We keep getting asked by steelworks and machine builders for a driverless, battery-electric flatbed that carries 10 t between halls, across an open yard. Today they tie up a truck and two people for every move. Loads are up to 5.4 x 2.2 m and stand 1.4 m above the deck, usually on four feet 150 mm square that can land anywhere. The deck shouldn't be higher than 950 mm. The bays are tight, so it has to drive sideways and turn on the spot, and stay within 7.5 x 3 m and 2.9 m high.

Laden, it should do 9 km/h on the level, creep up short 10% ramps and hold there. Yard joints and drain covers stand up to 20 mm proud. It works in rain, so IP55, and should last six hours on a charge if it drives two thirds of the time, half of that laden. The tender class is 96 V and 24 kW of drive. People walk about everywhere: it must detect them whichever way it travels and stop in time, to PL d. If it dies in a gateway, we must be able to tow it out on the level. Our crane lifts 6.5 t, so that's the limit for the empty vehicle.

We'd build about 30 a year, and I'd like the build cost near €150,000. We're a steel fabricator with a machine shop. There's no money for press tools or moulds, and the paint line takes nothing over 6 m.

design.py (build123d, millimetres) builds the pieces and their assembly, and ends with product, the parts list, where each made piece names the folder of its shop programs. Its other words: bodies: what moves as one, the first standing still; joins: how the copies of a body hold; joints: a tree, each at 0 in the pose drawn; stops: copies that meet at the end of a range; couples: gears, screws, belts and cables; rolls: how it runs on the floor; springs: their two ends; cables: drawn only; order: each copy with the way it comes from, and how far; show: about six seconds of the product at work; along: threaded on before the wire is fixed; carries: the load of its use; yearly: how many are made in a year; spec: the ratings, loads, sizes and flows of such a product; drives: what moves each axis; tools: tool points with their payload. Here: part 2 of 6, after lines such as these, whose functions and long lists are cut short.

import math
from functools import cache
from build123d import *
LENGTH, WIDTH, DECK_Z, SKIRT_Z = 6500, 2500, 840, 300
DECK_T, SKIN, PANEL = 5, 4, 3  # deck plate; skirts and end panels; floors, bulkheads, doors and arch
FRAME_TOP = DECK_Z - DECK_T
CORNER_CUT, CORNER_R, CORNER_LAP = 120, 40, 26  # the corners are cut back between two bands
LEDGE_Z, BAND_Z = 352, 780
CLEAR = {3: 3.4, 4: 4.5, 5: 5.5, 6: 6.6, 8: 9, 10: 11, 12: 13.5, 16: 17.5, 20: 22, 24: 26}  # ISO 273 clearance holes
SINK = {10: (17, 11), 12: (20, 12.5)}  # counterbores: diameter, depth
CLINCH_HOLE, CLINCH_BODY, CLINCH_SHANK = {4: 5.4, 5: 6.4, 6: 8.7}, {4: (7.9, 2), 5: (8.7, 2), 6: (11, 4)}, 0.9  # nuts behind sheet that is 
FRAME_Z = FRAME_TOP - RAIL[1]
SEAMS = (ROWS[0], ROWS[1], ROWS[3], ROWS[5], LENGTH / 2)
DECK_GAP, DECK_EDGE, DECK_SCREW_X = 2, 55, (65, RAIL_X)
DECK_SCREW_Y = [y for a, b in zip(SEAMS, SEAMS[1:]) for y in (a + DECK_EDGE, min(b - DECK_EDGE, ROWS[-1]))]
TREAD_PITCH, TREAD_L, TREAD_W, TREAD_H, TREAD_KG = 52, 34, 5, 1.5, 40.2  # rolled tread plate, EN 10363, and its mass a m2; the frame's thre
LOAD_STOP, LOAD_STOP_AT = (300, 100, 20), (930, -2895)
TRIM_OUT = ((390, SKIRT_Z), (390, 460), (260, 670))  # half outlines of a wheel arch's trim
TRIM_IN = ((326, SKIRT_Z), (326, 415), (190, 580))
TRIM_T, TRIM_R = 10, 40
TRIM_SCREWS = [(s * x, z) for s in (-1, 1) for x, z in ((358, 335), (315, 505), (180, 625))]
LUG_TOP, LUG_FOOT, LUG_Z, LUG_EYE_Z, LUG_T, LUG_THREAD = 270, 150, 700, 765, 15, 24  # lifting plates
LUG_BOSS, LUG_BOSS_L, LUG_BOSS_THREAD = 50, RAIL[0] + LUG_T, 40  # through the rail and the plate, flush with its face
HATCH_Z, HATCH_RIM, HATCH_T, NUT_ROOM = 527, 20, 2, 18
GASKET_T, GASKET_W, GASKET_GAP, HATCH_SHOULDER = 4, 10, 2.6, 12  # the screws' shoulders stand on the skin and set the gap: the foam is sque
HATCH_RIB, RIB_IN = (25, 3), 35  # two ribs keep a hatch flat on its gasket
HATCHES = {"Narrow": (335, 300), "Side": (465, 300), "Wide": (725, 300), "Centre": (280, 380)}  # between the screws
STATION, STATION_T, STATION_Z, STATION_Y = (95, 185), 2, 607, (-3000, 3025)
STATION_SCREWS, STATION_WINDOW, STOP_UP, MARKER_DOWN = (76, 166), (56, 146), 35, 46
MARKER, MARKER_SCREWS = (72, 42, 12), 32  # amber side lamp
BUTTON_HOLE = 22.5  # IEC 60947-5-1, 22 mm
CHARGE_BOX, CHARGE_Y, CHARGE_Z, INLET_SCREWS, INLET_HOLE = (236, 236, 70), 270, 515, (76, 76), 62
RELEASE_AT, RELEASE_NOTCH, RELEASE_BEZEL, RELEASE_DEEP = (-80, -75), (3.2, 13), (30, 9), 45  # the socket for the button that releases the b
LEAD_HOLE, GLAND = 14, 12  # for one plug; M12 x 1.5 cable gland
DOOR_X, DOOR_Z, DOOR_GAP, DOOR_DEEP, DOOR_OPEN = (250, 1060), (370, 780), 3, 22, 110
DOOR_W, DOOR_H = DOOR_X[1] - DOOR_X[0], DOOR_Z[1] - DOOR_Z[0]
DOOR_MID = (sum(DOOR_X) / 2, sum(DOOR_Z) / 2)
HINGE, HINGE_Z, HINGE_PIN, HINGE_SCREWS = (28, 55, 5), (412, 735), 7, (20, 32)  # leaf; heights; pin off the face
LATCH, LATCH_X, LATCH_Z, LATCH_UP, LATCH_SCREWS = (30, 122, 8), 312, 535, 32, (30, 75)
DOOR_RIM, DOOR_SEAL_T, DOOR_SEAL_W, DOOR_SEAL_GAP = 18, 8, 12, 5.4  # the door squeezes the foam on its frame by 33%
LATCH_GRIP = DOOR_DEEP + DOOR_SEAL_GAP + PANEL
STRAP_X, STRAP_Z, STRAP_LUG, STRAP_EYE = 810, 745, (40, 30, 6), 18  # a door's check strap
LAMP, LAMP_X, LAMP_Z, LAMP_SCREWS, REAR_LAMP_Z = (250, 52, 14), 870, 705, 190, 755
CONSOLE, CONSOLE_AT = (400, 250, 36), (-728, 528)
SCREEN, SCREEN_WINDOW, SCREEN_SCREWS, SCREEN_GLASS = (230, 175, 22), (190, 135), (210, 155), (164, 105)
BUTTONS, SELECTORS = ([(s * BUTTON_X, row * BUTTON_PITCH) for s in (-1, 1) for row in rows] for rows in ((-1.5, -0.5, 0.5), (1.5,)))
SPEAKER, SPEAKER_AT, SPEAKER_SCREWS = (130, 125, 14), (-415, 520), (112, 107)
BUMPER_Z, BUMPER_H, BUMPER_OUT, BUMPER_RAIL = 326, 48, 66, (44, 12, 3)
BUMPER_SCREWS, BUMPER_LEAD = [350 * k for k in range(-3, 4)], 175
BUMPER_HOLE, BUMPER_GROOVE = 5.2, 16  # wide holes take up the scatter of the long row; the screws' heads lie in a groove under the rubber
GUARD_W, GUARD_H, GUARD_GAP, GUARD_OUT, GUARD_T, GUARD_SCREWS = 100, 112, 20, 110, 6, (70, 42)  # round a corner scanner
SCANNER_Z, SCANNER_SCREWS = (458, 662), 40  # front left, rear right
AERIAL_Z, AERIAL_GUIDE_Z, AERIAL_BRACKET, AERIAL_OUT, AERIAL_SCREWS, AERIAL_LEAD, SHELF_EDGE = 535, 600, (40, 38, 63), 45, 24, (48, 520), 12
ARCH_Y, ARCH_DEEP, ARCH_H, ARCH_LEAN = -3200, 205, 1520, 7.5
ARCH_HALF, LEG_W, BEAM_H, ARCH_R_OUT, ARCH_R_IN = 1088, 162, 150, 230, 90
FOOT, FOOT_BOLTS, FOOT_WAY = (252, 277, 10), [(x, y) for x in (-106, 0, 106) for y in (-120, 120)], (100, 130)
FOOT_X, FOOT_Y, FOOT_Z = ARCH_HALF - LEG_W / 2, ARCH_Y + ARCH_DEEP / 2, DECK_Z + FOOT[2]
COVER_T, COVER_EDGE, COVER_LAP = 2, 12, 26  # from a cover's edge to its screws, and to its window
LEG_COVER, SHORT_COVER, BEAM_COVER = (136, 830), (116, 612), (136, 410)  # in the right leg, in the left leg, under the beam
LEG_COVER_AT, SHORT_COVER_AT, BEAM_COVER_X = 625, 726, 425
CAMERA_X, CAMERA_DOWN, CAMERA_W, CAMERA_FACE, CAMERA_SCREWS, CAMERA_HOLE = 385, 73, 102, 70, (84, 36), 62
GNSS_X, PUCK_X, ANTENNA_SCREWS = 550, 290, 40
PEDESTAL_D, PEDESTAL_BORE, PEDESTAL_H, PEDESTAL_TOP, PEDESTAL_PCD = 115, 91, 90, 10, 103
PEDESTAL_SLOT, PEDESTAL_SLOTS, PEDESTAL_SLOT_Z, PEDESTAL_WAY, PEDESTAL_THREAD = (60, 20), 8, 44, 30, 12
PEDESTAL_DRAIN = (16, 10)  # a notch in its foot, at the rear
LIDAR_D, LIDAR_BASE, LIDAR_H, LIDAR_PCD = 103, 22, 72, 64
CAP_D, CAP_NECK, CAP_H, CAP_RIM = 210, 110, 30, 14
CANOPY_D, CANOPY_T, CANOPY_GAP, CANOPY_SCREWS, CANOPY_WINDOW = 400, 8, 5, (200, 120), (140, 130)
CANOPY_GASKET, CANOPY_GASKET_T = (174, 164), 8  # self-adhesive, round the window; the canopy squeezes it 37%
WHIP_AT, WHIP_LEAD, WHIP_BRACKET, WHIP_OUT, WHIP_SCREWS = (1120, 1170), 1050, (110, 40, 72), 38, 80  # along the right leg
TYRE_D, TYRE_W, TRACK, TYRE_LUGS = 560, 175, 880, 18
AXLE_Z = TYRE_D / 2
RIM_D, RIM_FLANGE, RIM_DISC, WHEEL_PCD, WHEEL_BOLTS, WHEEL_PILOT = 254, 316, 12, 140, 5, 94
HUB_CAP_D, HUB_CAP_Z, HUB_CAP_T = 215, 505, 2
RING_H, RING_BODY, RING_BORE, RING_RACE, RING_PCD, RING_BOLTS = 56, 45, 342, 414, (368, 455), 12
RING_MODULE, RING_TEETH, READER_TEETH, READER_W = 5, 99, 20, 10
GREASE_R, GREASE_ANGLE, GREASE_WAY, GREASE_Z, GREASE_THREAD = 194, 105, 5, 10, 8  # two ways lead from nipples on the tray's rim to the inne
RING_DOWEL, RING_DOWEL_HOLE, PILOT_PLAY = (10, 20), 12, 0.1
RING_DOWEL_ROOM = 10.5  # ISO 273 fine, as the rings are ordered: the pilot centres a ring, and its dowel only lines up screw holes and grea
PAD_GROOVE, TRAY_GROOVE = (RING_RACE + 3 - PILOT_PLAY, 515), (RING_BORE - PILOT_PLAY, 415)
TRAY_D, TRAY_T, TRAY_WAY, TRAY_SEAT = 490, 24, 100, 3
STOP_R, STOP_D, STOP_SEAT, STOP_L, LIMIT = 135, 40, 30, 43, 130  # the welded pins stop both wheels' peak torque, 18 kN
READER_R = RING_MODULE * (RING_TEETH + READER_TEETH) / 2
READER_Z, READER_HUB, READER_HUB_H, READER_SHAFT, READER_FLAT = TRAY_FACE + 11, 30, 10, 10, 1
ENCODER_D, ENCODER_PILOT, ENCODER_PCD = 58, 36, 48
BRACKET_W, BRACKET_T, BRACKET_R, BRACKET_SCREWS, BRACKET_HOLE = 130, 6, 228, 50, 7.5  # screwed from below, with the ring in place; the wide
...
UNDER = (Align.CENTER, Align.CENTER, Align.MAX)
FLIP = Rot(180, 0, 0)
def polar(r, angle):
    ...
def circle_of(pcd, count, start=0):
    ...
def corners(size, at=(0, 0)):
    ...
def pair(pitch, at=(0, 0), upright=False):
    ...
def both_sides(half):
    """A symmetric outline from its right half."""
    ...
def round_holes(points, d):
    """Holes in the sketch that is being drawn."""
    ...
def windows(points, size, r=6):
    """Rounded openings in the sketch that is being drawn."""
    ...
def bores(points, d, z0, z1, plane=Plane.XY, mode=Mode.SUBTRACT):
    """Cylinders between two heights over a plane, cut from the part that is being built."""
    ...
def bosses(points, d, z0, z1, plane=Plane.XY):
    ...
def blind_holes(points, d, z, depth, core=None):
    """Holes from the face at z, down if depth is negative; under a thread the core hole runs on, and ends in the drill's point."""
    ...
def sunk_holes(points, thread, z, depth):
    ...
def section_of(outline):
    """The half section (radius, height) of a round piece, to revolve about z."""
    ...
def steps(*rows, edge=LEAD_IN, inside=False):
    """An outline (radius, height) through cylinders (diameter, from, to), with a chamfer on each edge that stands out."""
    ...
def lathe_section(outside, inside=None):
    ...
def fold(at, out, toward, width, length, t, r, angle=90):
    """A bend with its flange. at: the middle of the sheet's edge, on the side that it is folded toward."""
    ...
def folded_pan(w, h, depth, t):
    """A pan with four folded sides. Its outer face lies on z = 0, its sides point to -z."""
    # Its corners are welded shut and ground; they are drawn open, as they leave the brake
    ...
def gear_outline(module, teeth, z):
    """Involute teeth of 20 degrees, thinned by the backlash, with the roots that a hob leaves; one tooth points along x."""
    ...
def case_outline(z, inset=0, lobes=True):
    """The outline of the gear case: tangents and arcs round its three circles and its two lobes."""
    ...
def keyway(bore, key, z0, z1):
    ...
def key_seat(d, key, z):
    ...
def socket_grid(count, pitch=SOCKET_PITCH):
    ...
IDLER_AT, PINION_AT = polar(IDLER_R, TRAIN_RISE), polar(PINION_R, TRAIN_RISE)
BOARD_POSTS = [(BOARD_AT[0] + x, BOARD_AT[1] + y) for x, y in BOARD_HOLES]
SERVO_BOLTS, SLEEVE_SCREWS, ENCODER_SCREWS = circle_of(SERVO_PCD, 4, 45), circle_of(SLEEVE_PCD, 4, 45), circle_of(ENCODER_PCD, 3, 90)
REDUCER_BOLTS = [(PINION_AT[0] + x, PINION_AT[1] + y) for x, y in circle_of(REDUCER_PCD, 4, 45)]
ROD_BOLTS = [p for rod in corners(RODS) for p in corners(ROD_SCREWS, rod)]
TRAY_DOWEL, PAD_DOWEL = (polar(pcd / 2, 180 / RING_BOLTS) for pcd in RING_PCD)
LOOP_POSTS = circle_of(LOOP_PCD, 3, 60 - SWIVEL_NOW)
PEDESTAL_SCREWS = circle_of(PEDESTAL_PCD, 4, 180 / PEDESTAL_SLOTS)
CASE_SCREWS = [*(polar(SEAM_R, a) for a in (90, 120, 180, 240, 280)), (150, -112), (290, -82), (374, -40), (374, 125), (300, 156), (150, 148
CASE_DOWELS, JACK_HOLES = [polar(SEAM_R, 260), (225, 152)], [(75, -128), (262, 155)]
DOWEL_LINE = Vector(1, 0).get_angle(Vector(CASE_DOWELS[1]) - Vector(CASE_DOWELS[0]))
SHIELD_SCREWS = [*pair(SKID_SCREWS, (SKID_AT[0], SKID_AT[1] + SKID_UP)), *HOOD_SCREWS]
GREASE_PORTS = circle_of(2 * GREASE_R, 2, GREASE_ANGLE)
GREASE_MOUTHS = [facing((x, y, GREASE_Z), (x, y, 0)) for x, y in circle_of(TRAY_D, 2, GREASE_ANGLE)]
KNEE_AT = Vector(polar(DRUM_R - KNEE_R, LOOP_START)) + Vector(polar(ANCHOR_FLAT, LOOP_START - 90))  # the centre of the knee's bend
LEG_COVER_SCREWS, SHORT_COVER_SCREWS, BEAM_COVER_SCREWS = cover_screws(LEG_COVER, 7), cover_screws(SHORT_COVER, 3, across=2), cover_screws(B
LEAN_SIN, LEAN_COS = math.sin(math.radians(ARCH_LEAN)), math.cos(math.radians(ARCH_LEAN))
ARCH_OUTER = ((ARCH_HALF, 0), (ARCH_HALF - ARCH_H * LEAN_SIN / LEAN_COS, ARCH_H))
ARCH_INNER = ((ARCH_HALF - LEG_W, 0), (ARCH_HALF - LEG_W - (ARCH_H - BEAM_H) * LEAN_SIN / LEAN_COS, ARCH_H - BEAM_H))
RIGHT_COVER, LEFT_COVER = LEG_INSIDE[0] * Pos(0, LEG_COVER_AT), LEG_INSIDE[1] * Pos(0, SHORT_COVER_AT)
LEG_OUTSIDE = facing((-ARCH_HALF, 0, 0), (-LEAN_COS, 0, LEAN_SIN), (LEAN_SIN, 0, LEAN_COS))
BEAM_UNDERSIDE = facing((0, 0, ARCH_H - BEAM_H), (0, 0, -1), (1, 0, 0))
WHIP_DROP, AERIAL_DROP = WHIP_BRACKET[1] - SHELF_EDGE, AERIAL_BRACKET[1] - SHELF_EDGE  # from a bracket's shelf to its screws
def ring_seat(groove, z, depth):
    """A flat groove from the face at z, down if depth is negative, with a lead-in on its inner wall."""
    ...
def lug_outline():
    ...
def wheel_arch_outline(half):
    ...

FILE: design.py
def make_corner_band():
    """About the vehicle's corner; its legs run along -x and -y."""
    leg, high = CORNER_CUT - CORNER_R, FRAME_TOP - BAND_Z
    with BuildPart() as band:
        with Locations((-CORNER_R - leg / 2, -SKIN / 2, 0)):
            Box(leg, SKIN, high, align=ON)
        fold((-CORNER_R, -SKIN, high / 2), (1, 0, 0), (0, -1, 0), high, leg, SKIN, CORNER_R - SKIN)
    return band.part


def corner_shelf(r):
    with BuildPart() as shelf:
        with BuildSketch() as outline:
            Polygon((-SKIN, -SKIN), (-CORNER_CUT, -SKIN), (-SKIN, -CORNER_CUT), align=None)
            if r:
                fillet(outline.vertices().sort_by_distance((0, 0, 0))[0], r)
        extrude(amount=SKIN)
    return shelf.part


def make_corner_ledge():
    return corner_shelf(0)


def make_corner_soffit():
    return corner_shelf(CORNER_R - SKIN)


def make_lifting_plate():
    with BuildPart() as plate:
        with BuildSketch():
            add(lug_outline())
            round_holes([(0, LUG_EYE_Z)], LUG_BOSS)
        extrude(amount=LUG_T)
    return plate.part


def make_wheel_arch_trim():
    with BuildPart() as trim:
        with BuildSketch():
            add(wheel_arch_outline(TRIM_OUT))
            add(wheel_arch_outline(TRIM_IN), mode=Mode.SUBTRACT)
        extrude(amount=TRIM_T)
        sunk_holes(TRIM_SCREWS, 6, TRIM_T, TRIM_T)
    return trim.part


def hatch(kind, gasket=False):
    """The gasket runs outside the screws, which have sealing washers."""
    w, h = (size + 2 * HATCH_RIM - 4 * gasket for size in HATCHES[kind])
    with BuildPart() as sheet:
        with BuildSketch():
            RectangleRounded(w, h, 10)
            if gasket:
                windows([(0, 0)], (w - 2 * GASKET_W, h - 2 * GASKET_W), 4)
            else:
                round_holes(corners(HATCHES[kind]), CLEAR[HATCH_SHOULDER])
        extrude(amount=GASKET_T if gasket else HATCH_T)
    return sheet.part


def hatch_rib(kind):
    """It stands on its edge at y = 0, along the hatch's longer side."""
    with BuildPart() as rib:
        with BuildSketch() as outline:
            Rectangle(max(HATCHES[kind]) - 2 * HATCH_RIM - 14, HATCH_RIB[0], align=(Align.CENTER, Align.MIN))
            chamfer(outline.vertices().group_by(Axis.Y)[-1], 10)
        extrude(amount=HATCH_RIB[1])
    return rib.part


def make_narrow_rib():
    return hatch_rib("Narrow")


def make_side_rib():
    return hatch_rib("Side")


def make_wide_rib():
    return hatch_rib("Wide")


def make_centre_rib():
    return hatch_rib("Centre")


def make_narrow_hatch():
    return hatch("Narrow")


def make_side_hatch():
    return hatch("Side")


def make_wide_hatch():
    return hatch("Wide")


def make_centre_hatch():
    return hatch("Centre")


def make_narrow_gasket():
    return hatch("Narrow", gasket=True)


def make_side_gasket():
    return hatch("Side", gasket=True)


def make_wide_gasket():
    return hatch("Wide", gasket=True)


def make_centre_gasket():
    return hatch("Centre", gasket=True)


def make_station_plate():
    with BuildPart() as plate:
        with BuildSketch():
            RectangleRounded(*STATION, 8)
            round_holes(corners(STATION_SCREWS) + pair(MARKER_SCREWS, (0, -MARKER_DOWN), upright=True), CLEAR[4])
            round_holes([(0, STOP_UP)], BUTTON_HOLE)
            round_holes([(0, -MARKER_DOWN)], LEAD_HOLE)
        extrude(amount=STATION_T)
    return plate.part


def make_charging_recess():
    with BuildPart() as recess:
        folded_pan(*CHARGE_BOX, PANEL)
        bores([(0, 0)], INLET_HOLE, -PANEL, 0)
        bores(corners(INLET_SCREWS), CLINCH_HOLE[4], -PANEL, 0)
        with BuildSketch():
            with Locations((-RELEASE_AT[0], RELEASE_AT[1])):
                Circle(BUTTON_HOLE / 2)
                Rectangle(*RELEASE_NOTCH, align=(Align.CENTER, Align.MIN))
        extrude(amount=-PANEL, mode=Mode.SUBTRACT)
    return recess.part


# ================================================================ deck
def deck_length(bay):
    return SEAMS[bay + 1] - SEAMS[bay] - DECK_GAP


def deck_screws(bay):
    return [(x, y - (SEAMS[bay] + SEAMS[bay + 1]) / 2) for x in DECK_SCREW_X for y in DECK_SCREW_Y[2 * bay:2 * bay + 2]]


def tread_marks(bay):
    """Middle and slant of each lentil of the chequer, clear of the screws."""
    size = (WIDTH / 2, deck_length(bay))
    count = [int(s // TREAD_PITCH) - 1 for s in size]
    grid = [(WIDTH / 4 + (i - (count[0] - 1) / 2) * TREAD_PITCH, (j - (count[1] - 1) / 2) * TREAD_PITCH, 45 if (i + j) % 2 else -45) for j in range(count[1]) for i in range(count[0])]
    return [mark for mark in grid if all(math.dist(mark[:2], at) > TREAD_L + 2 for at in deck_screws(bay))]


def deck_panel(bay, rounded=False):
    """The left panel of one of the deck's four bays, about the middle of its inner edge."""
    with BuildPart() as panel:
        with BuildSketch() as outline:
            with Locations((WIDTH / 4 + DECK_GAP / 4, 0)):
                Rectangle(WIDTH / 2 - DECK_GAP / 2, deck_length(bay))
            if rounded:
                fillet(outline.vertices().sort_by_distance((WIDTH, LENGTH, 0))[0], CORNER_R)
        extrude(amount=DECK_T)
        sunk_holes(deck_screws(bay), 6, DECK_T, DECK_T)
    with BuildPart() as lentil:
        with BuildSketch():
            Rectangle(TREAD_L + 2 * TREAD_H, TREAD_W + 2 * TREAD_H)
        extrude(amount=TREAD_H, taper=45)
    root, *crown = lentil.faces().sort_by(Axis.Z)
    *others, top = panel.faces().sort_by(Axis.Z)
    marks = [Location((x, y, DECK_T), slant) for x, y, slant in tread_marks(bay)]
    ground = Face(top.outer_wire(), [*top.inner_wires(), *(mark * root.outer_wire() for mark in marks)])
    return Solid(Shell([*others, ground, *(mark * wall for mark in marks for wall in crown)]))


def make_front_deck_panel():
    return deck_panel(0)


def make_middle_deck_panel():
    return deck_panel(1)


@cache
def make_rear_left_deck_panel():
    return deck_panel(3, rounded=True)


def make_rear_right_deck_panel():
    return mirror(make_rear_left_deck_panel(), Plane.YZ)


def make_front_plate():
    """The plain strip of deck that the arch stands on, about the middle between the feet."""
    y0, y1 = -LENGTH / 2 - FOOT_Y, SEAMS[0] - DECK_GAP / 2 - FOOT_Y
    with BuildPart() as plate:
        with BuildSketch() as outline:
            with Locations((0, (y0 + y1) / 2)):
                Rectangle(WIDTH, y1 - y0)
            fillet(outline.vertices().group_by(Axis.Y)[0], CORNER_R)
            round_holes([(s * FOOT_X + x, y) for s in (-1, 1) for x, y in FOOT_BOLTS], CLEAR[10])
            windows(pair(2 * FOOT_X), FOOT_WAY, 20)
        extrude(amount=DECK_T)
    return plate.part


def make_load_stop():
    with BuildPart() as stop:
        with BuildSketch():
            RectangleRounded(LOAD_STOP[0], LOAD_STOP[1], 12)
        extrude(amount=LOAD_STOP[2])
    return stop.part


# ================================================================ doors, bumpers and corner fittings
def door_pan(side):
    """A door with the holes of its hinges, latch and lamp, about its middle. side: 1 on the left."""
    on_door = lambda x, z: (side * (x - DOOR_MID[0]), z - DOOR_MID[1])
    folded_pan(DOOR_W - 2 * DOOR_GAP, DOOR_H - 2 * DOOR_GAP, DOOR_DEEP, PANEL)
    bores([p for z in HINGE_Z for p in pair(HINGE_SCREWS[1], on_door(DOOR_X[1] - HINGE_SCREWS[0], z), upright=True)], CLINCH_HOLE[5], -PANEL, 0)
    bores([on_door(LATCH_X, LATCH_Z)], BUTTON_HOLE, -PANEL, 0)
    bores([*(on_door(LATCH_X, LATCH_Z + up) for up in LATCH_SCREWS), *pair(LAMP_SCREWS, on_door(LAMP_X, LAMP_Z))], CLEAR[4], -PANEL, 0)
    bores([on_door(LAMP_X, LAMP_Z)], LEAD_HOLE, -PANEL, 0)


def make_left_door():
    with BuildPart() as door:
        door_pan(1)
    return door.part


def make_right_door():
    speaker = (SPEAKER_AT[0] + DOOR_MID[0], SPEAKER_AT[1] - DOOR_MID[1])
    with BuildPart() as door:
        door_pan(-1)
        with BuildSketch():
            with Locations((CONSOLE_AT[0] + DOOR_MID[0], CONSOLE_AT[1] - DOOR_MID[1])):
                RectangleRounded(CONSOLE[0] - 2 * PANEL, CONSOLE[1] - 2 * PANEL, 6)
        extrude(amount=-PANEL, mode=Mode.SUBTRACT)
        bores(corners(SPEAKER_SCREWS, speaker), CLINCH_HOLE[4], -PANEL, 0)
        bores([speaker], CAMERA_HOLE, -PANEL, 0)
    return door.part


def make_console_recess():
    with BuildPart() as recess:
        folded_pan(*CONSOLE, PANEL)
        with BuildSketch():
            RectangleRounded(*SCREEN_WINDOW, 3)
        extrude(amount=-PANEL, mode=Mode.SUBTRACT)
        bores(corners(SCREEN_SCREWS), CLEAR[4], -PANEL, 0)
        bores(BUTTONS + SELECTORS, BUTTON_HOLE, -PANEL, 0)
    return recess.part


def make_door_frame():
    """A tray behind the end panel: the door shuts on the seal inside it, and the latch's cam turns in behind its rim."""
    with BuildPart() as frame:
        folded_pan(DOOR_W + 4 * PANEL, DOOR_H + 4 * PANEL, LATCH_GRIP - SKIN, PANEL)
        with BuildSketch():
            RectangleRounded(DOOR_W - 2 * DOOR_RIM, DOOR_H - 2 * DOOR_RIM, 6)
        extrude(amount=-PANEL, mode=Mode.SUBTRACT)
    return frame.part


def make_door_seal():
    with BuildPart() as seal:
        with BuildSketch():
            RectangleRounded(DOOR_W - 1, DOOR_H - 1, 3)
            windows([(0, 0)], (DOOR_W - 1 - 2 * DOOR_SEAL_W, DOOR_H - 1 - 2 * DOOR_SEAL_W), 4)
        extrude(amount=DOOR_SEAL_T)
    return seal.part


def make_strap_lug():
    """It stands on its edge at y = 0."""
    with BuildPart() as lug:
        with BuildSketch() as outline:
            Rectangle(STRAP_LUG[0], STRAP_LUG[1], align=(Align.CENTER, Align.MIN))
            fillet(outline.vertices().group_by(Axis.Y)[-1], 12)
            round_holes([(0, STRAP_EYE)], CLEAR[8])
        extrude(amount=STRAP_LUG[2])
    return lug.part


def bumper_rail_outline():
    h, deep, wall = BUMPER_RAIL
    return both_sides([(h / 2, 0), (h / 2, deep), (h / 2 - 8, deep), (h / 2 - 8, deep - wall), (h / 2 - wall, deep - wall), (h / 2 - wall, wall + 2),
                       (BUMPER_GROOVE / 2, wall + 2), (BUMPER_GROOVE / 2, wall)])


def make_bumper_rail():
    with BuildPart() as rail:
        with BuildSketch(Plane.YZ):
            Polygon(*bumper_rail_outline(), align=None)
        extrude(amount=WIDTH / 2, both=True)
        bores([(x, 0) for x in BUMPER_SCREWS], BUMPER_HOLE, 0, BUMPER_RAIL[1])
        bores([(BUMPER_LEAD, 0)], LEAD_HOLE, 0, BUMPER_RAIL[1])
    return rail.part


def make_scanner_guard():
    """The lower of the two angles that hold and shield a corner scanner, about the middle between them."""
    r = 1.5 * GUARD_T
    knee = r + GUARD_T - GUARD_H / 2
    with BuildPart() as guard:
        with Locations((0, knee, 0)):
            Box(GUARD_W, -knee - GUARD_GAP / 2, GUARD_T, align=(Align.CENTER, Align.MIN, Align.MIN))
        fold((0, knee, GUARD_T), (0, -1, 0), (0, 0, 1), GUARD_W, GUARD_OUT - r - GUARD_T, GUARD_T, r)
        bosses([(0, GUARD_OUT)], GUARD_W, GUARD_H / 2 - GUARD_T, GUARD_H / 2, Plane.XZ)
        bores(corners(GUARD_SCREWS)[::2], CLEAR[6], 0, GUARD_T)
        bores(pair(SCANNER_SCREWS, (0, GUARD_OUT)), CLEAR[4], 0, GUARD_H, Plane.XZ)
    return guard.part


def shelf_bracket(size, screws, out, hole):
    """An angle on a wall, with the top of its shelf through the origin."""
    width, drop, reach = size
    setback = 2 * PANEL
    with BuildPart() as bracket:
        with Locations((0, -(drop + setback) / 2, 0)):
            Box(width, drop - setback, PANEL, align=ON)
        fold((0, -setback, PANEL), (0, 1, 0), (0, 0, 1), width, reach - setback, PANEL, PANEL)
        bores(pair(screws, (0, SHELF_EDGE - drop)), CLEAR[3], 0, PANEL)
        bores([(0, out)], hole, 0, PANEL, Plane.XZ)
    return bracket.part


def make_aerial_bracket():
    return shelf_bracket(AERIAL_BRACKET, AERIAL_SCREWS, AERIAL_OUT, 12.5)


def make_whip_bracket():
    return shelf_bracket(WHIP_BRACKET, WHIP_SCREWS, WHIP_OUT, 12.5)


def make_whip_guard():
    return shelf_bracket(WHIP_BRACKET, WHIP_SCREWS, WHIP_OUT, 42)


# ================================================================ arch (about the middle between its feet)
def arch_face(half, r):
    with BuildSketch() as outline:
        Polygon(*both_sides(half), align=None)
        fillet(outline.vertices().group_by(Axis.Y)[-1], r)
    return outline.sketch


def arch_cheek(cameras):
    with BuildPart() as cheek:
        with BuildSketch():
            add(arch_face(ARCH_OUTER, ARCH_R_OUT))
            add(arch_face(ARCH_INNER, ARCH_R_IN), mode=Mode.SUBTRACT)
            for at in cameras:
                round_holes([at], CAMERA_HOLE)
                round_holes(corners(CAMERA_SCREWS, at), 3)
        extrude(amount=-PANEL)
    return cheek.part


def make_front_cheek():
    return arch_cheek(pair(2 * CAMERA_X, (0, ARCH_H - CAMERA_DOWN)))


def make_rear_cheek():
    return arch_cheek([])


def arch_strip(half, r, outer):
    """The strip between the cheeks that follows one of their outlines; its square ends stand on the feet."""
    (_, _), (x, z) = half
    setback = r * math.tan(math.radians(45 - ARCH_LEAN / 2))
    under, width = z - PANEL * outer, ARCH_DEEP - 2 * PANEL
    leg = z / LEAN_COS - setback - outer * PANEL * LEAN_SIN / LEAN_COS
    with Locations((0, 0, under)):
        Box(2 * (x - setback), width, PANEL, align=ON)
    for s in (-1, 1):
        fold((s * (x - setback), 0, under), (s, 0, 0), (0, 0, -1), width, leg, PANEL, r - PANEL * outer, 90 - ARCH_LEAN)


def make_outer_skin():
    antennas = [(x, 0) for x in (-GNSS_X, GNSS_X, PUCK_X)]
    with BuildPart() as skin:
        arch_strip(ARCH_OUTER, ARCH_R_OUT, True)
        top = (ARCH_H - PANEL, ARCH_H)
        bores(antennas, LEAD_HOLE, *top)
        bores([p for at in antennas for p in pair(ANTENNA_SCREWS, at, upright=True)] + PEDESTAL_SCREWS, CLEAR[5], *top)
        bores([(0, 0)], GLAND, *top)
        bores([p for at in WHIP_AT for p in pair(WHIP_SCREWS, (0, at - WHIP_DROP))], 3, -PANEL, 0, Plane(LEG_OUTSIDE))
        bores([(0, WHIP_LEAD)], GLAND, -PANEL, 0, Plane(LEG_OUTSIDE))
    return skin.part


def make_inner_skin():
    covers = [(RIGHT_COVER, LEG_COVER, LEG_COVER_SCREWS), (LEFT_COVER, SHORT_COVER, SHORT_COVER_SCREWS)]
    covers += [(BEAM_UNDERSIDE * Pos(0, s * BEAM_COVER_X), BEAM_COVER, BEAM_COVER_SCREWS) for s in (-1, 1)]
    with BuildPart() as skin:
        arch_strip(ARCH_INNER, ARCH_R_IN, False)
        for place, size, screws in covers:
            with BuildSketch(Plane(place)):
                RectangleRounded(*(s - 2 * COVER_LAP for s in size), 10)
            extrude(amount=-PANEL, mode=Mode.SUBTRACT)
            bores(screws, 3, -PANEL, 0, Plane(place))
        with BuildSketch(Plane.XY.offset(ARCH_H - BEAM_H)):
            RectangleRounded(*CANOPY_WINDOW, 10)
        extrude(amount=PANEL, mode=Mode.SUBTRACT)
        bores(corners(CANOPY_SCREWS), CLINCH_HOLE[5], ARCH_H - BEAM_H, ARCH_H - BEAM_H + PANEL)
    return skin.part


def make_arch_foot():
    with BuildPart() as foot:
        with BuildSketch():
            RectangleRounded(FOOT[0], FOOT[1], 12)
            round_holes(FOOT_BOLTS, CLEAR[10])
            windows([(0, 0)], FOOT_WAY, 20)
        extrude(amount=FOOT[2])
    return foot.part


def arch_cover(size, screws):
    with BuildPart() as cover:
        with BuildSketch():
            RectangleRounded(*size, 10)
            round_holes(screws, CLEAR[3])
        extrude(amount=COVER_T)
    return cover.part


def make_leg_cover():
    return arch_cover(LEG_COVER, LEG_COVER_SCREWS)


def make_short_leg_cover():
    return arch_cover(SHORT_COVER, SHORT_COVER_SCREWS)


def make_beam_cover():
    return arch_cover(BEAM_COVER, BEAM_COVER_SCREWS)


def make_canopy():
    with BuildPart() as canopy:
        with BuildSketch():
            Circle(CANOPY_D / 2)
        extrude(amount=CANOPY_T)
        sunk_holes(corners(CANOPY_SCREWS), 5, CANOPY_T, CANOPY_T)
    return canopy.part


def make_canopy_gasket():
    with BuildPart() as gasket:
        with BuildSketch():
            RectangleRounded(*CANOPY_GASKET, 24)
            windows([(0, 0)], [size + 4 for size in CANOPY_WINDOW], 12)
        extrude(amount=CANOPY_GASKET_T)
    return gasket.part


PEDESTAL_OUTSIDE = steps((PEDESTAL_D, 0, PEDESTAL_H))
PEDESTAL_INSIDE = steps((PEDESTAL_BORE, 0, PEDESTAL_H - PEDESTAL_TOP), (PEDESTAL_WAY, PEDESTAL_H - PEDESTAL_TOP, PEDESTAL_H), inside=True)
CAP_OUTSIDE = [(CAP_NECK / 2, 0), (CAP_NECK / 2 + 18, CAP_H - CAP_RIM), *steps((CAP_D, CAP_H - CAP_RIM, CAP_H), edge=2)]


def make_lidar_pedestal():
    with BuildPart() as pedestal:
        revolve(lathe_section(PEDESTAL_OUTSIDE, PEDESTAL_INSIDE), Axis.Z)
        for k in range(PEDESTAL_SLOTS // 2):
            with BuildSketch(Plane.XZ.rotated((0, 0, 360 * k / PEDESTAL_SLOTS))):
                with Locations((0, PEDESTAL_SLOT_Z)):
                    SlotOverall(*PEDESTAL_SLOT, rotation=90)
            extrude(amount=PEDESTAL_D, both=True, mode=Mode.SUBTRACT)
        with BuildSketch(Plane.XZ):
            SlotOverall(*PEDESTAL_DRAIN, rotation=90)
        extrude(amount=-PEDESTAL_D, mode=Mode.SUBTRACT)
        blind_holes(PEDESTAL_SCREWS, 5, 0, PEDESTAL_THREAD, 4.2)
        bores(circle_of(LIDAR_PCD, 3), CLEAR[5], PEDESTAL_H - PEDESTAL_TOP, PEDESTAL_H)
    return pedestal.part


def make_lidar_cap():
    with BuildPart() as cap:
        revolve(lathe_section(CAP_OUTSIDE), Axis.Z)
        sunk_holes(circle_of(LIDAR_PCD, 3), 5, CAP_H, CAP_H)
    return cap.part

# ================================================================ mounting plates and board
def ear_holes(size, at=(0, 0)):
    """A cased unit has a screw at each end, or at each corner if it is a large one."""
    return corners((size[0] + EAR_W, size[1] - 2 * EAR_W), at) if size[1] > 150 else pair(size[0] + EAR_W, at)


def unit_ears(units):
    return [p for size, at, _ in units.values() for p in ear_holes(size, at)]


def mounting_plate(size, screws, thread, taps):
    with BuildPart() as plate:
        with BuildSketch():
            RectangleRounded(*size, 8)
            round_holes(corners(screws), CLEAR[thread])
            for points, d in taps:
                round_holes(points, d)
        extrude(amount=PLATE_T)
    return plate.part


def make_control_plate():
    return mounting_plate(CONTROL_PLATE, CONTROL_SCREWS, 6, [(unit_ears(CONTROL_UNITS), 4), (BOARD_POSTS, 3)])


def make_power_plate():
    return mounting_plate(POWER_PLATE, POWER_SCREWS, 8, [(unit_ears(POWER_UNITS), 4), (pair(BUSBAR_POSTS, BUSBAR_AT), 6)])


def make_heat_plate():
    return mounting_plate(HEAT_PLATE, HEAT_SCREWS, 6, [(corners(DRIVE_SCREWS), 4)])


def make_busbar():
    with BuildPart() as bar:
        with BuildSketch():
            RectangleRounded(BUSBAR[0], BUSBAR[1], 3)
            round_holes(pair(BUSBAR_POSTS), CLEAR[6])
            round_holes(socket_grid((BUSBAR_WAYS, 1), BUSBAR_PITCH), 8)
        extrude(amount=BUSBAR[2])
    return bar.part


def make_output_board():
    with BuildPart() as board:
        with BuildSketch():
            Rectangle(BOARD[0], BOARD[1])
            round_holes(BOARD_HOLES, 3.2)
        extrude(amount=BOARD[2])
    return board.part


# ================================================================ wheel unit: made pieces
def tray_blank(stock=0):
    """stock: the allowance on its underside."""
    with BuildPart() as blank:
        with BuildSketch(Plane.XY.offset(-stock)):
            Circle(TRAY_D / 2)
            round_holes([(0, 0)], TRAY_WAY)
            round_holes([(0, -STOP_R)], STOP_SEAT)
        extrude(amount=TRAY_T + stock)
    return blank.part


def make_tray():
    floor = TRAY_T - TRAY_SEAT
    with BuildPart() as tray:
        add(tray_blank())
        ring_seat(TRAY_GROOVE, TRAY_T, -TRAY_SEAT)
        bores(circle_of(RING_PCD[0], RING_BOLTS), 12, 0, TRAY_T)
        blind_holes([TRAY_DOWEL], RING_DOWEL[0], floor, -RING_DOWEL_HOLE)
        for rod in corners(RODS):
            seat(rod, ROD_SPIGOT[0], 0, TRAY_T)
        bores(ROD_BOLTS, CLEAR[12], 0, TRAY_T)
        bores(ROD_BOLTS, SINK[12][0], floor - SINK[12][1], TRAY_T)
        bores(pair(BRACKET_SCREWS, (0, -BRACKET_R)), BRACKET_HOLE, 0, TRAY_T)
        bores(LOOP_POSTS, 6, 0, TRAY_T)
        blind_holes(GREASE_PORTS, GREASE_WAY, floor, GREASE_Z - floor)
        with Locations(*GREASE_MOUTHS):
            blind_holes([(0, 0)], GREASE_WAY, 0, GREASE_R - GREASE_WAY - TRAY_D / 2)
            bores([(0, 0)], GREASE_NIPPLE_D, -GREASE_THREAD, 0)
    return tray.part


def make_loop_plate():
    with BuildPart() as plate:
        with BuildSketch():
            Circle(LOOP_D / 2)
            round_holes([(0, 0)], LOOP_WAY)
            round_holes(LOOP_POSTS, CLEAR[6])
        extrude(amount=LOOP_T)
    return plate.part


def make_loop_lid():
    with BuildPart() as lid:
        with BuildSketch():
            Circle(LOOP_D / 2)
            round_holes(LOOP_POSTS, CLEAR[6])
        extrude(amount=LOOP_LID_T)
    return lid.part


def anchor_tail(plane, length, high, band_up):
    """The straight end of a rolled strip, from the plane's origin along its x, with slots for the ties of the band that starts band_up over its foot."""
    with BuildSketch(plane) as tail:
        Rectangle(length, high, align=(Align.MIN, Align.MIN))
        windows([(length - ANCHOR_EDGE, band_up + up) for up in ANCHOR_TIES], ANCHOR_SLOT, 2)
    extrude(tail.sketch, LOOP_T)


def make_inner_anchor():
    """The spool's drum, about the swivel. Its end is rolled inward as a knee."""
    inside = DRUM_R - LOOP_T
    with BuildPart() as drum:
        anchor_tail(Plane((KNEE_AT.X, KNEE_AT.Y - KNEE_R, 0), (-1, 0, 0), (0, 1, 0)), DRUM_TAIL, DRUM_H, 0)
        fold((KNEE_AT.X, KNEE_AT.Y - KNEE_R + LOOP_T, DRUM_H / 2), (1, 0, 0), (0, 1, 0), DRUM_H, ANCHOR_FLAT, LOOP_T, KNEE_R - LOOP_T, KNEE_SWEEP)
        fold((*polar(inside, LOOP_START), DRUM_H / 2), polar(1, LOOP_START + 90), polar(-1, LOOP_START), DRUM_H, ANCHOR_FLAT, LOOP_T, inside, DRUM_SWEEP)
    return drum.part


def make_outer_anchor():
    """The cassette's wall, about the swivel. The band leaves along its tail."""
    with BuildPart() as wall:
        anchor_tail(Plane.YZ.offset(WALL_R), WALL_TAIL, WALL_H, LOOP_Z - FRAME_Z)
        fold((WALL_R, 0, WALL_H / 2), (0, -1, 0), (-1, 0, 0), WALL_H, ANCHOR_FLAT, LOOP_T, WALL_R, WALL_SWEEP)
    return wall.part


STOP_PIN_OUTSIDE = steps((STOP_SEAT - 0.4, 2 - TRAY_T, 0), (STOP_D, 0, STOP_L))


def make_stop_pin():
    with BuildPart() as pin:
        revolve(lathe_section(STOP_PIN_OUTSIDE), Axis.Z)
    return pin.part


def make_encoder_bracket():
    """About the encoder's axis; it is wider than the pinion, and keeps the tyres' spray from the mesh."""
    reach = READER_R - BRACKET_R
    with BuildPart() as bracket:
        with BuildSketch() as outline:
            Rectangle(BRACKET_W, reach + 14, align=(Align.CENTER, Align.MIN))
            fillet(outline.vertices().group_by(Axis.Y)[-1], 10)
            Circle(BRACKET_W / 2)
            round_holes([(0, 0)], ENCODER_PILOT + 0.3)
            round_holes(ENCODER_SCREWS, CLEAR[3])
            round_holes(pair(BRACKET_SCREWS, (0, reach)), 6)
        extrude(amount=BRACKET_T)
    return bracket.part


READER_OUTSIDE = [(RING_MODULE * (READER_TEETH + 2) / 2, 0), (RING_MODULE * (READER_TEETH + 2) / 2, READER_W), (READER_HUB / 2, READER_W), *steps((READER_HUB, READER_W, READER_W + READER_HUB_H))[2:]]
READER_INSIDE = steps((READER_SHAFT, 0, READER_W + READER_HUB_H), edge=0.5, inside=True)


def toothed(outside, inside, module, teeth, z, width):
    """A turned blank, with the gaps between its teeth cut away."""
    revolve(lathe_section(outside, inside), Axis.Z)
    gaps = Face(Wire.make_circle(module * (teeth + 4) / 2, Plane.XY.offset(z - 1))) - gear_outline(module, teeth, z - 1)
    extrude(gaps, width + 2, dir=(0, 0, 1), mode=Mode.SUBTRACT)


def make_encoder_pinion():
    with BuildPart() as pinion:
        toothed(READER_OUTSIDE, READER_INSIDE, RING_MODULE, READER_TEETH, 0, READER_W)
        bores([(0, READER_W + READER_HUB_H / 2)], 4, 0, READER_HUB, Plane.YZ)
    return pinion.part


def make_carrier_plate():
    with BuildPart() as plate:
        with BuildSketch():
            RectangleRounded(CARRIER[0], CARRIER[1], CARRIER_CORNER)
            round_holes([(x + u, y + v) for x, y in corners(RODS) for u, v in SLEEVE_SCREWS] + pair(2 * ROCK_BUFFER_X), 8)
            round_holes(pair(2 * BUMP_X), CLEAR[BUMP_THREAD[0]])
        extrude(amount=CARRIER[2])
        bores(corners(RODS), SLEEVE_SPOT, 0, SLEEVE_SPOT_DEEP)
        for rod in corners(RODS):
            seat(rod, SLEEVE_D, SLEEVE_SPOT_DEEP, CARRIER[2])
    return plate.part


def ear_blank():
    """About the rocking pin."""
    high = CARRIER_Z - AXLE_Z
    with BuildPart() as blank:
        with BuildSketch() as outline:
            Polygon(*both_sides([(EAR_R, -EAR_R), (EAR_FOOT / 2, high)]), align=None)
            fillet(outline.vertices().group_by(Axis.Y)[0], EAR_R - 5)
            round_holes([(0, 0)], PIVOT_D)
            round_holes(pair(KEEPER_SCREWS, (0, KEEPER_UP)), 8)
        extrude(amount=EAR_T)
    return blank.part


def make_carrier_ear():
    with BuildPart() as ear:
        add(ear_blank())
        with Locations((0, EAR_FACE_UP, 0)):
            Box(EAR_FOOT, EAR_FACE_UP + EAR_R, EAR_FACE - EAR_Y, align=(Align.CENTER, Align.MAX, Align.MIN), mode=Mode.SUBTRACT)  # the thrust ring's face
    return ear.part


def make_bump_post():
    with BuildPart() as post:
        Cylinder(BUMP_POST_D / 2, BUMP_POST_H, align=ON)
        seat((0, 0), BUMP_CUP, BUMP_POST_H, BUMP_FLOOR - BUMP_POST_H)
        blind_holes([(0, 0)], 8, BUMP_FLOOR, -BUFFER_STUD - 3, 6.8)
        blind_holes([(0, 0)], BUMP_THREAD[0], 0, BUMP_THREAD[1], 10.3)
    return post.part


ROD_R, ROD_ROOT, ROD_NECK = (ROD_D - ROD_PLAY) / 2, 1.5, ROD_FLANGE_H + ROD_COLLAR[1]
ROD_OUTSIDE = [*steps((ROD_SPIGOT[0] - RUNNING / 2, -ROD_SPIGOT[1], 0), (ROD_FLANGE, 0, ROD_FLANGE_H)),
               ((ROD_COLLAR[0] + STACK_PLAY) / 2, ROD_FLANGE_H), *steps((ROD_COLLAR[0], ROD_FLANGE_H - STACK_PLAY / 2, ROD_NECK))[1:],
               (ROD_R + ROD_ROOT, ROD_NECK), (ROD_R, ROD_NECK + ROD_ROOT), (ROD_R, ROD_L - ROD_LEAD_IN), (ROD_R - 1.5, ROD_L)]
SLEEVE_SEAT = SLEEVE_D - RUNNING / 2
SLEEVE_OUTSIDE = steps((SLEEVE_SEAT, -SLEEVE_L, SLEEVE_SHOULDER - SLEEVE_FLANGE_H), (SLEEVE_FLANGE, SLEEVE_SHOULDER - SLEEVE_FLANGE_H, SLEEVE_SHOULDER), (SLEEVE_SEAT, SLEEVE_SHOULDER, 0))
BUSH_FLOOR, LOWER_LIP = WIPER[1] + GUIDE_BUSH[1], WIPER_SUNK - SLEEVE_L
SLEEVE_INSIDE = steps((WIPER[0], -SLEEVE_L, LOWER_LIP + WIPER[1]), (GUIDE_BUSH[0], LOWER_LIP + WIPER[1], LOWER_LIP + BUSH_FLOOR), (SLEEVE_BORE, LOWER_LIP + BUSH_FLOOR, -BUSH_FLOOR),
                      (GUIDE_BUSH[0], -BUSH_FLOOR, -WIPER[1]), (WIPER[0], -WIPER[1], 0), edge=0.5, inside=True)
PIVOT_OUTSIDE = steps((PIVOT_D - RUNNING, 0, PIVOT_L), edge=2)
KEEPER_SLOT = (2 * (EAR_Y + EAR_T) - 0.1, 2 * (EAR_Y + EAR_T) + KEEPER[2] + 0.3)


def relief(groove, outside):
    d, z0, z1 = groove
    revolve(section_of([(d / 2, z0), (outside / 2, z0), (outside / 2, z1), (d / 2, z1)]), Axis.Z, mode=Mode.SUBTRACT)


def make_guide_rod():
    """From the face that lies on the tray."""
    with BuildPart() as rod:
        revolve(lathe_section(ROD_OUTSIDE), Axis.Z)
        bores(corners(ROD_SCREWS), 12, 0, ROD_FLANGE_H)
        blind_holes([(0, 0)], ROD_THREAD[0], ROD_L, -ROD_THREAD[1], 10.3)
    return rod.part


def make_rod_washer():
    return make_ring(CLEAR[12], *ROD_WASHER)


def make_guide_sleeve():
    with BuildPart() as sleeve:
        revolve(lathe_section(SLEEVE_OUTSIDE, SLEEVE_INSIDE), Axis.Z)
        bores(SLEEVE_SCREWS, CLEAR[8], SLEEVE_SHOULDER - SLEEVE_FLANGE_H, SLEEVE_SHOULDER)
        bores([(0, -NIPPLE_DOWN)], 6, 0, SLEEVE_D, Plane.YZ)
    return sleeve.part


def make_rocking_pin():
    with BuildPart() as pin:
        revolve(lathe_section(PIVOT_OUTSIDE), Axis.Z)
        with Locations((0, PIVOT_D - KEEPER_DEEP, KEEPER_SLOT[0])):
            Box(PIVOT_D, PIVOT_D, KEEPER_SLOT[1] - KEEPER_SLOT[0], align=ON, mode=Mode.SUBTRACT)
    return pin.part


def make_keeper_plate():
    with BuildPart() as keeper:
        with BuildSketch():
            with Locations((0, PIVOT_D / 2 - KEEPER_DEEP + 0.2 + KEEPER[1] / 2)):
                RectangleRounded(KEEPER[0], KEEPER[1], 4)
            round_holes(pair(KEEPER_SCREWS, (0, KEEPER_UP)), CLEAR[8])
        extrude(amount=KEEPER[2])
    return keeper.part


def make_swing_beam():
    """Along x, with the rocking pin's bore along z."""
    with BuildPart() as beam:
        Box(2 * (COVER_Z - FLANGE[2]), BEAM, BEAM_W)
        bores([(0, 0)], BUSH_D, -BEAM, BEAM)
        chamfer(beam.edges().filter_by(GeomType.CIRCLE), LEAD_IN)
    return beam.part


FLANGE_PILOT, OUTER_SEAT, INNER_SEAT = INNER_BEARING[1] + 0.1, OUTER_BEARING[1] - CUP_TIGHT, INNER_BEARING[1] - CUP_TIGHT


def make_swing_flange():
    with BuildPart() as flange:
        with BuildSketch():
            RectangleRounded(FLANGE[0], FLANGE[1], FLANGE_CORNER)
            round_holes([(0, 0)], FLANGE_PILOT)  # the inner bearing's cup stands out of the cover as its pilot
            round_holes(corners(FLANGE_BOLTS), 16)
        extrude(amount=FLANGE[2])
        chamfer(flange.edges().filter_by(GeomType.CIRCLE).filter_by(lambda e: abs(e.radius - FLANGE_PILOT / 2) < 0.01).sort_by(Axis.Z)[-1], LEAD_IN)
    return flange.part


CASE_LEAN = math.tan(math.radians(CASE_DRAFT))


def case_shell(stock=0):
    """The outside of the tub as it leaves the sand; stock is the allowance on its joint face and on the end of its boss."""
    with BuildPart() as shell:
        extrude(case_outline(CASE_Z - stock, -stock * CASE_LEAN), CASE_TOP - CASE_Z + stock, taper=CASE_DRAFT)
        for at, d, top in (((0, 0), BOSS_D, BOSS_TOP + stock), (IDLER_AT, IDLER_BOSS, IDLER_BOSS_TOP)):
            with Locations((*at, CASE_TOP)):
                Cone(d / 2, d / 2 - CASE_LEAN * (top - CASE_TOP), top - CASE_TOP, align=ON)
        fillet(shell.edges().filter_by_position(Axis.Z, CASE_TOP - 0.1, CASE_TOP + 0.1).filter_by(lambda e: abs(e.bounding_box().size.Z) < 0.1), CASE_FILLET)
    return shell.part


def case_room(stock=0):
    """What the core keeps free: the room of the gears, and the hole through the boss."""
    with BuildPart() as room:
        extrude(case_outline(CASE_Z - stock, CASE_WALL - stock * CASE_LEAN, lobes=False), CASE_FLOOR - CASE_Z + stock, taper=CASE_DRAFT)
        for x, y in corners(FLANGE_BOLTS)[2:]:
            with BuildSketch(Plane.XY.offset(CASE_Z - stock)) as web:
                SlotCenterPoint((x, 1.5 * y), (x, y), WEB_W - 2 * stock * CASE_LEAN)
            extrude(web.sketch, CASE_FLOOR - CASE_Z + stock, taper=-CASE_DRAFT, mode=Mode.SUBTRACT)
            roots = room.edges(Select.NEW).filter_by(lambda e: e.bounding_box().size.Z > 1 and abs(e.center().Y) > abs(y) + 5)
            fillet(roots, CASE_FILLET + 1)
        fillet(room.edges().group_by(Axis.Z)[-1], CASE_FILLET - 1)
        with Locations((0, 0, CASE_FLOOR)):
            Cone(BOSS_CORE / 2, BOSS_CORE / 2 - CASE_LEAN * (BOSS_TOP + stock - CASE_FLOOR), BOSS_TOP + stock - CASE_FLOOR, align=ON)
    return room.part


def seat(at, d, z, depth):
    """A flat-bottomed bore with a lead-in, from the face at z; down if depth is negative."""
    outline = [(0, 0), (d / 2 + LEAD_IN, 0), (d / 2, LEAD_IN), (d / 2, abs(depth)), (0, abs(depth))]
    with Locations(Pos(*at, z) * (FLIP if depth < 0 else Pos())):
        add(Solid.revolve(section_of(outline).face(), 360, Axis.Z), mode=Mode.SUBTRACT)


def make_gear_case():
    with BuildPart() as case:
        add(case_shell())
        add(case_room(), mode=Mode.SUBTRACT)
        seat((0, 0), OUTER_SEAT, BOSS_TOP, OUTER_Z - BOSS_TOP)
        bores([IDLER_AT], IDLER_SPOT, CASE_FLOOR - 1, IDLER_SEAT)
        seat(IDLER_AT, NEEDLES[0], IDLER_SEAT, IDLER_PIN_IN)
        bores([PINION_AT], PINION_SPOT, CASE_FLOOR - 1, PINION_FLOOR)
        bores(corners(FLANGE_BOLTS), CLEAR[16], CASE_Z, CASE_TOP)
        bores(corners(FLANGE_BOLTS), BOLT_SPOT, BOLT_SEAT, CASE_TOP)
        blind_holes(CASE_SCREWS, 10, CASE_Z, CASE_THREAD, 8.5)
        blind_holes(CASE_DOWELS, DOWEL[0], CASE_Z, DOWEL_HOLE)
        bores(CASE_PLUGS, 12, CASE_FLOOR - 1, CASE_TOP)
    return case.part


def make_gear_cover():
    with BuildPart() as cover:
        extrude(case_outline(COVER_Z), CASE_Z - COVER_Z)
        bores([(0, 0)], INNER_SHOULDER, COVER_Z, CASE_Z)
        seat((0, 0), INNER_SEAT, COVER_Z, INNER_Z - COVER_Z)
        bores([PINION_AT], INNER_SHOULDER, COVER_Z, CASE_Z)
        seat(PINION_AT, SERVO_PILOT, COVER_Z, PILOT_DEEP)
        seat(IDLER_AT, NEEDLES[0], CASE_Z, -IDLER_PIN_IN)
        bores(CASE_SCREWS, CLEAR[10], COVER_Z, CASE_Z)
        bores(CASE_SCREWS, SINK[10][0], COVER_Z, COVER_Z + SINK[10][1])
        blind_holes(CASE_DOWELS[:1], DOWEL[0], CASE_Z, -DOWEL_HOLE)
        with BuildSketch(Plane.XY.offset(CASE_Z)):
            with Locations(CASE_DOWELS[1]):
                SlotOverall(DOWEL_SLOT, DOWEL[0], rotation=DOWEL_LINE)
        extrude(amount=-DOWEL_HOLE, mode=Mode.SUBTRACT)
        bores(JACK_HOLES, 10, COVER_Z, CASE_Z)
        blind_holes(REDUCER_BOLTS, 8, COVER_Z, REDUCER_THREAD, 6.8)
        bores(corners(FLANGE_BOLTS), CLEAR[16], COVER_Z, CASE_Z)
        blind_holes(SHIELD_SCREWS, 8, COVER_Z, SHIELD_THREAD, 6.8)
    return cover.part


GEAR_TOP = GEAR_Z + GEAR_W
KEY_Z = (GEAR_HUB_Z + GEAR_TOP) / 2 + 1
SHOULDER_Z = OUTER_Z + OUTER_BEARING[2]
SHAFT_RELIEF = (LOCKNUT[0] - 3, LOCKNUT_Z + LOCKNUT[2] - 0.25, LOCKNUT_Z + LOCKNUT[2] + 3.75)
JOURNALS = ((INNER_BEARING[0] + CONE_TIGHT, SHAFT_RELIEF[2], GEAR_HUB_Z + 1), (OUTER_BEARING[0] + CONE_TIGHT, GEAR_TOP + 2, SHOULDER_Z), (SEAL[0], SHOULDER_Z, HUB_Z))
SHAFT_OUTSIDE = steps((LOCKNUT[0], SHAFT_END, SHAFT_RELIEF[2]), JOURNALS[0], (GEAR_BORE - RUNNING / 2, GEAR_HUB_Z + 1, GEAR_TOP + 2), *JOURNALS[1:],
                      (HUB_D, HUB_Z, HUB_Z + HUB_T), (WHEEL_PILOT - 0.1, HUB_Z + HUB_T, HUB_Z + HUB_T + RIM_DISC))
tip_circle = lambda teeth: [(MODULE * (teeth + 2) / 2, GEAR_Z), (MODULE * (teeth + 2) / 2, GEAR_TOP)]
WHEEL_GEAR_OUTSIDE = [*steps((GEAR_HUB, GEAR_HUB_Z, GEAR_Z))[:2], (GEAR_HUB / 2, GEAR_Z), *tip_circle(WHEEL_TEETH)]
WHEEL_GEAR_INSIDE = steps((GEAR_BORE, GEAR_HUB_Z, GEAR_TOP), inside=True)
IDLER_ENDS = (CASE_Z + IDLER_PLAY, IDLER_SEAT - IDLER_PLAY)
IDLER_OUTSIDE = [(IDLER_HUB / 2, IDLER_ENDS[0]), (IDLER_HUB / 2, GEAR_Z), *tip_circle(IDLER_TEETH), (IDLER_HUB / 2, GEAR_TOP), (IDLER_HUB / 2, IDLER_ENDS[1])]
NEEDLES_Z = GEAR_Z + (GEAR_W - NEEDLES[2]) / 2
IDLER_INSIDE = steps((IDLER_SHOULDER, IDLER_ENDS[0], NEEDLES_Z), (IDLER_BORE, NEEDLES_Z, IDLER_ENDS[1]), inside=True)
PINION_OUTSIDE, PINION_INSIDE = tip_circle(PINION_TEETH), steps((PINION_BORE, GEAR_Z, GEAR_TOP), inside=True)
IDLER_PIN_SEATS = ((IDLER_RACE, CASE_Z - IDLER_PIN_IN + 1, IDLER_SEAT), (NEEDLES[0] + TIGHT, IDLER_SEAT, IDLER_SEAT + IDLER_PIN_IN))
IDLER_PIN_OUTSIDE = steps(*IDLER_PIN_SEATS)
SPACER_OUTSIDE, SPACER_INSIDE = steps((SPACER_D, 0, SPACER_L), edge=0.5), steps((OUTER_BEARING[0] + 0.2, 0, SPACER_L), edge=0.5, inside=True)
SHIM_OUTSIDE = steps((SHIM_STEPS[0][0], SHIM_Z, SHIM_Z + SHIM_STEPS[0][1]), (SHIM_STEPS[1][0], SHIM_Z + SHIM_STEPS[0][1], GEAR_HUB_Z), edge=0.5)
SHIM_INSIDE = steps((INNER_BEARING[0] + 0.2, SHIM_Z, GEAR_HUB_Z), edge=0.5, inside=True)


def make_hub_shaft():
    with BuildPart() as shaft:
        revolve(lathe_section(SHAFT_OUTSIDE), Axis.Z)
        shoulder = shaft.edges().filter_by(GeomType.CIRCLE).filter_by_position(Axis.Z, SHOULDER_Z - 0.1, SHOULDER_Z + 0.1)
        fillet(shoulder.sort_by(SortBy.RADIUS)[0], SHOULDER_FILLET)
        relief(SHAFT_RELIEF, LOCKNUT[0])
        key_seat(GEAR_BORE, GEAR_KEY, KEY_Z)
        bores(circle_of(WHEEL_PCD, WHEEL_BOLTS), 16, HUB_Z, HUB_Z + HUB_T)
    return shaft.part


def make_wheel_gear():
    with BuildPart() as gear:
        toothed(WHEEL_GEAR_OUTSIDE, WHEEL_GEAR_INSIDE, MODULE, WHEEL_TEETH, GEAR_Z, GEAR_W)
        keyway(GEAR_BORE, GEAR_KEY, GEAR_HUB_Z, GEAR_TOP)
    return gear.part


def make_idler_gear():
    with BuildPart() as gear:
        toothed(IDLER_OUTSIDE, IDLER_INSIDE, MODULE, IDLER_TEETH, GEAR_Z, GEAR_W)
    return gear.part


def make_drive_pinion():
    with BuildPart() as gear:
        toothed(PINION_OUTSIDE, PINION_INSIDE, MODULE, PINION_TEETH, GEAR_Z, GEAR_W)
        keyway(PINION_BORE, PINION_KEY, GEAR_Z, GEAR_TOP)
    return gear.part


def make_idler_pin():
    with BuildPart() as pin:
        revolve(lathe_section(IDLER_PIN_OUTSIDE), Axis.Z)
    return pin.part


def make_bearing_spacer():
    with BuildPart() as spacer:
        revolve(lathe_section(SPACER_OUTSIDE, SPACER_INSIDE), Axis.Z)
    return spacer.part


def make_bearing_shim():
    with BuildPart() as shim:
        revolve(lathe_section(SHIM_OUTSIDE, SHIM_INSIDE), Axis.Z)
    return shim.part


def make_skid_gusset():
    """It stands on the skid at y = 0, is notched round the skid's flange, and leans on the gear cover at x = 0."""
    (foot, high), t, lip = GUSSET, SHIELD_T, SKID[2] - SHIELD_T + 1
    with BuildPart() as gusset:
        with BuildSketch():
            Polygon((t + SHIELD_R, 0), (foot, 0), (t, high), (0, high), (0, lip), (t, lip), (t, SHIELD_R), align=None)
        extrude(amount=t)
    return gusset.part


def make_motor_skid():
    """The plate under the motor, about the foot of the flange that is screwed to the gear cover."""
    (length, width, lip), t = SKID, SHIELD_T
    bend = t + SHIELD_R
    with BuildPart() as skid:
        with Locations((0, t / 2, -bend)):
            Box(width, t, length - bend, align=UNDER)
        fold((0, t, -bend), (0, 0, 1), (0, 1, 0), width, lip - bend, t, SHIELD_R)
        fold((width / 2, t, -(length + bend) / 2), (1, 0, 0), (0, 1, 0), length - bend, 22, t, SHIELD_R)
        bores(pair(SKID_SCREWS, (0, SKID_UP)), CLEAR[8], -t, 0)
    return skid.part


def make_motor_hood():
    """The shield above the motor, about the lower end of its outer face."""
    (length, high, flange), t = HOOD, SHIELD_T
    bend, slant = t + SHIELD_R, 60
    with BuildPart() as hood:
        with BuildSketch(Plane.ZY):
            Polygon((-bend, 0), (-bend, high), (slant - length, high), (-length, 0), align=None)
        extrude(amount=t, dir=(-1, 0, 0))
        fold((-t, high / 2, -bend), (0, 0, 1), (-1, 0, 0), high, flange - bend, t, SHIELD_R)
        fold((-t, high, (slant - length - bend) / 2), (0, 1, 0), (-1, 0, 0), length - slant - bend, 22, t, SHIELD_R)
        bores([(x - HOOD_AT[0], y - HOOD_AT[1]) for x, y in HOOD_SCREWS], CLEAR[8], -t, 0)
    return hood.part


def make_hub_cap():
    with BuildPart() as cap:
        with BuildSketch():
            Circle(HUB_CAP_D / 2)
            round_holes(circle_of(WHEEL_PCD, WHEEL_BOLTS, 36), CLEAR[6])
        extrude(amount=HUB_CAP_T)
    return cap.part


# ================================================================ wheel unit: bought parts
def make_tyre():
    r, w = TYRE_D / 2, TYRE_W / 2
    half = [(RIM_D / 2, w - 26), (RIM_FLANGE / 2, w - 20), (RIM_FLANGE / 2 + 2, w - 10), (r - 85, w), (r - 40, w), (r - 6, w - 9), (r, w - 40)]
    with BuildPart() as tyre:
        with BuildSketch(Plane.XZ) as section:
            Polygon(*[(x, -z) for x, z in half], *reversed(half), align=None)
            fillet(section.vertices().filter_by(lambda v: r - 8 < v.X < r - 4), 14)
            fillet(section.vertices().filter_by(lambda v: abs(v.X - r + 85) < 1 or abs(v.X - r + 40) < 1), 70)
        revolve(axis=Axis.Z)
        lugs = [Rot(0, 0, 360 * (k + (s + 1) / 4) / TYRE_LUGS) * Pos(r, 0, s * (w - 25)) * Rot(s * 15, s * -14, 0) for k in range(TYRE_LUGS) for s in (-1, 1)]
        with Locations(*lugs):
            Box(42, 26, 100, mode=Mode.SUBTRACT)
    return tyre.part


def make_rim():
    w, disc = TYRE_W / 2, HUB_Z + HUB_T - TRACK / 2
    bead = [(RIM_D / 2, w - 26), (RIM_FLANGE / 2, w - 20), (RIM_FLANGE / 2, w - 12), (RIM_D / 2 + 4, w - 14), (RIM_D / 2 - 7, w - 24)]
    web = [(RIM_D / 2 - 7, disc + RIM_DISC), (WHEEL_PILOT / 2, disc + RIM_DISC), (WHEEL_PILOT / 2, disc), (RIM_D / 2 - 7, disc)]
    posts, cap = circle_of(WHEEL_PCD, WHEEL_BOLTS, 36), HUB_CAP_Z - TRACK / 2
    with BuildPart() as rim:
        revolve(section_of([*bead, *web, *[(x, -z) for x, z in reversed(bead)]]), Axis.Z)
        revolve(section_of([(RIM_D / 2 + 5, w - 16), (RIM_D / 2 + 17, w - 16), (RIM_D / 2 + 17, w - 10), (RIM_D / 2 + 14, w - 7), (RIM_D / 2 + 8, w - 7), (RIM_D / 2 + 5, w - 10)]), Axis.Z)  # lock ring
        bores(circle_of(WHEEL_PCD, WHEEL_BOLTS), CLEAR[16], disc, disc + RIM_DISC)
        bosses(posts, 14, disc + RIM_DISC, cap)
        bores(posts, 6, cap - 14, cap)
    return rim.part


def make_slewing_outer_ring():
    """Its top lies on z = 0."""
    with BuildPart() as ring:
        extrude(gear_outline(RING_MODULE, RING_TEETH, -RING_BODY), RING_BODY, dir=(0, 0, 1))
        bores([(0, 0)], RING_RACE + 3, -RING_BODY, 0)
        with Locations((0, 0, -RING_H / 2)):
            Torus(RING_RACE / 2, 10.05, mode=Mode.SUBTRACT)
        bores(circle_of(RING_PCD[1], RING_BOLTS), 12, -24, 0)
        bores([PAD_DOWEL], RING_DOWEL_ROOM, -RING_DOWEL_HOLE, 0)
    return ring.part
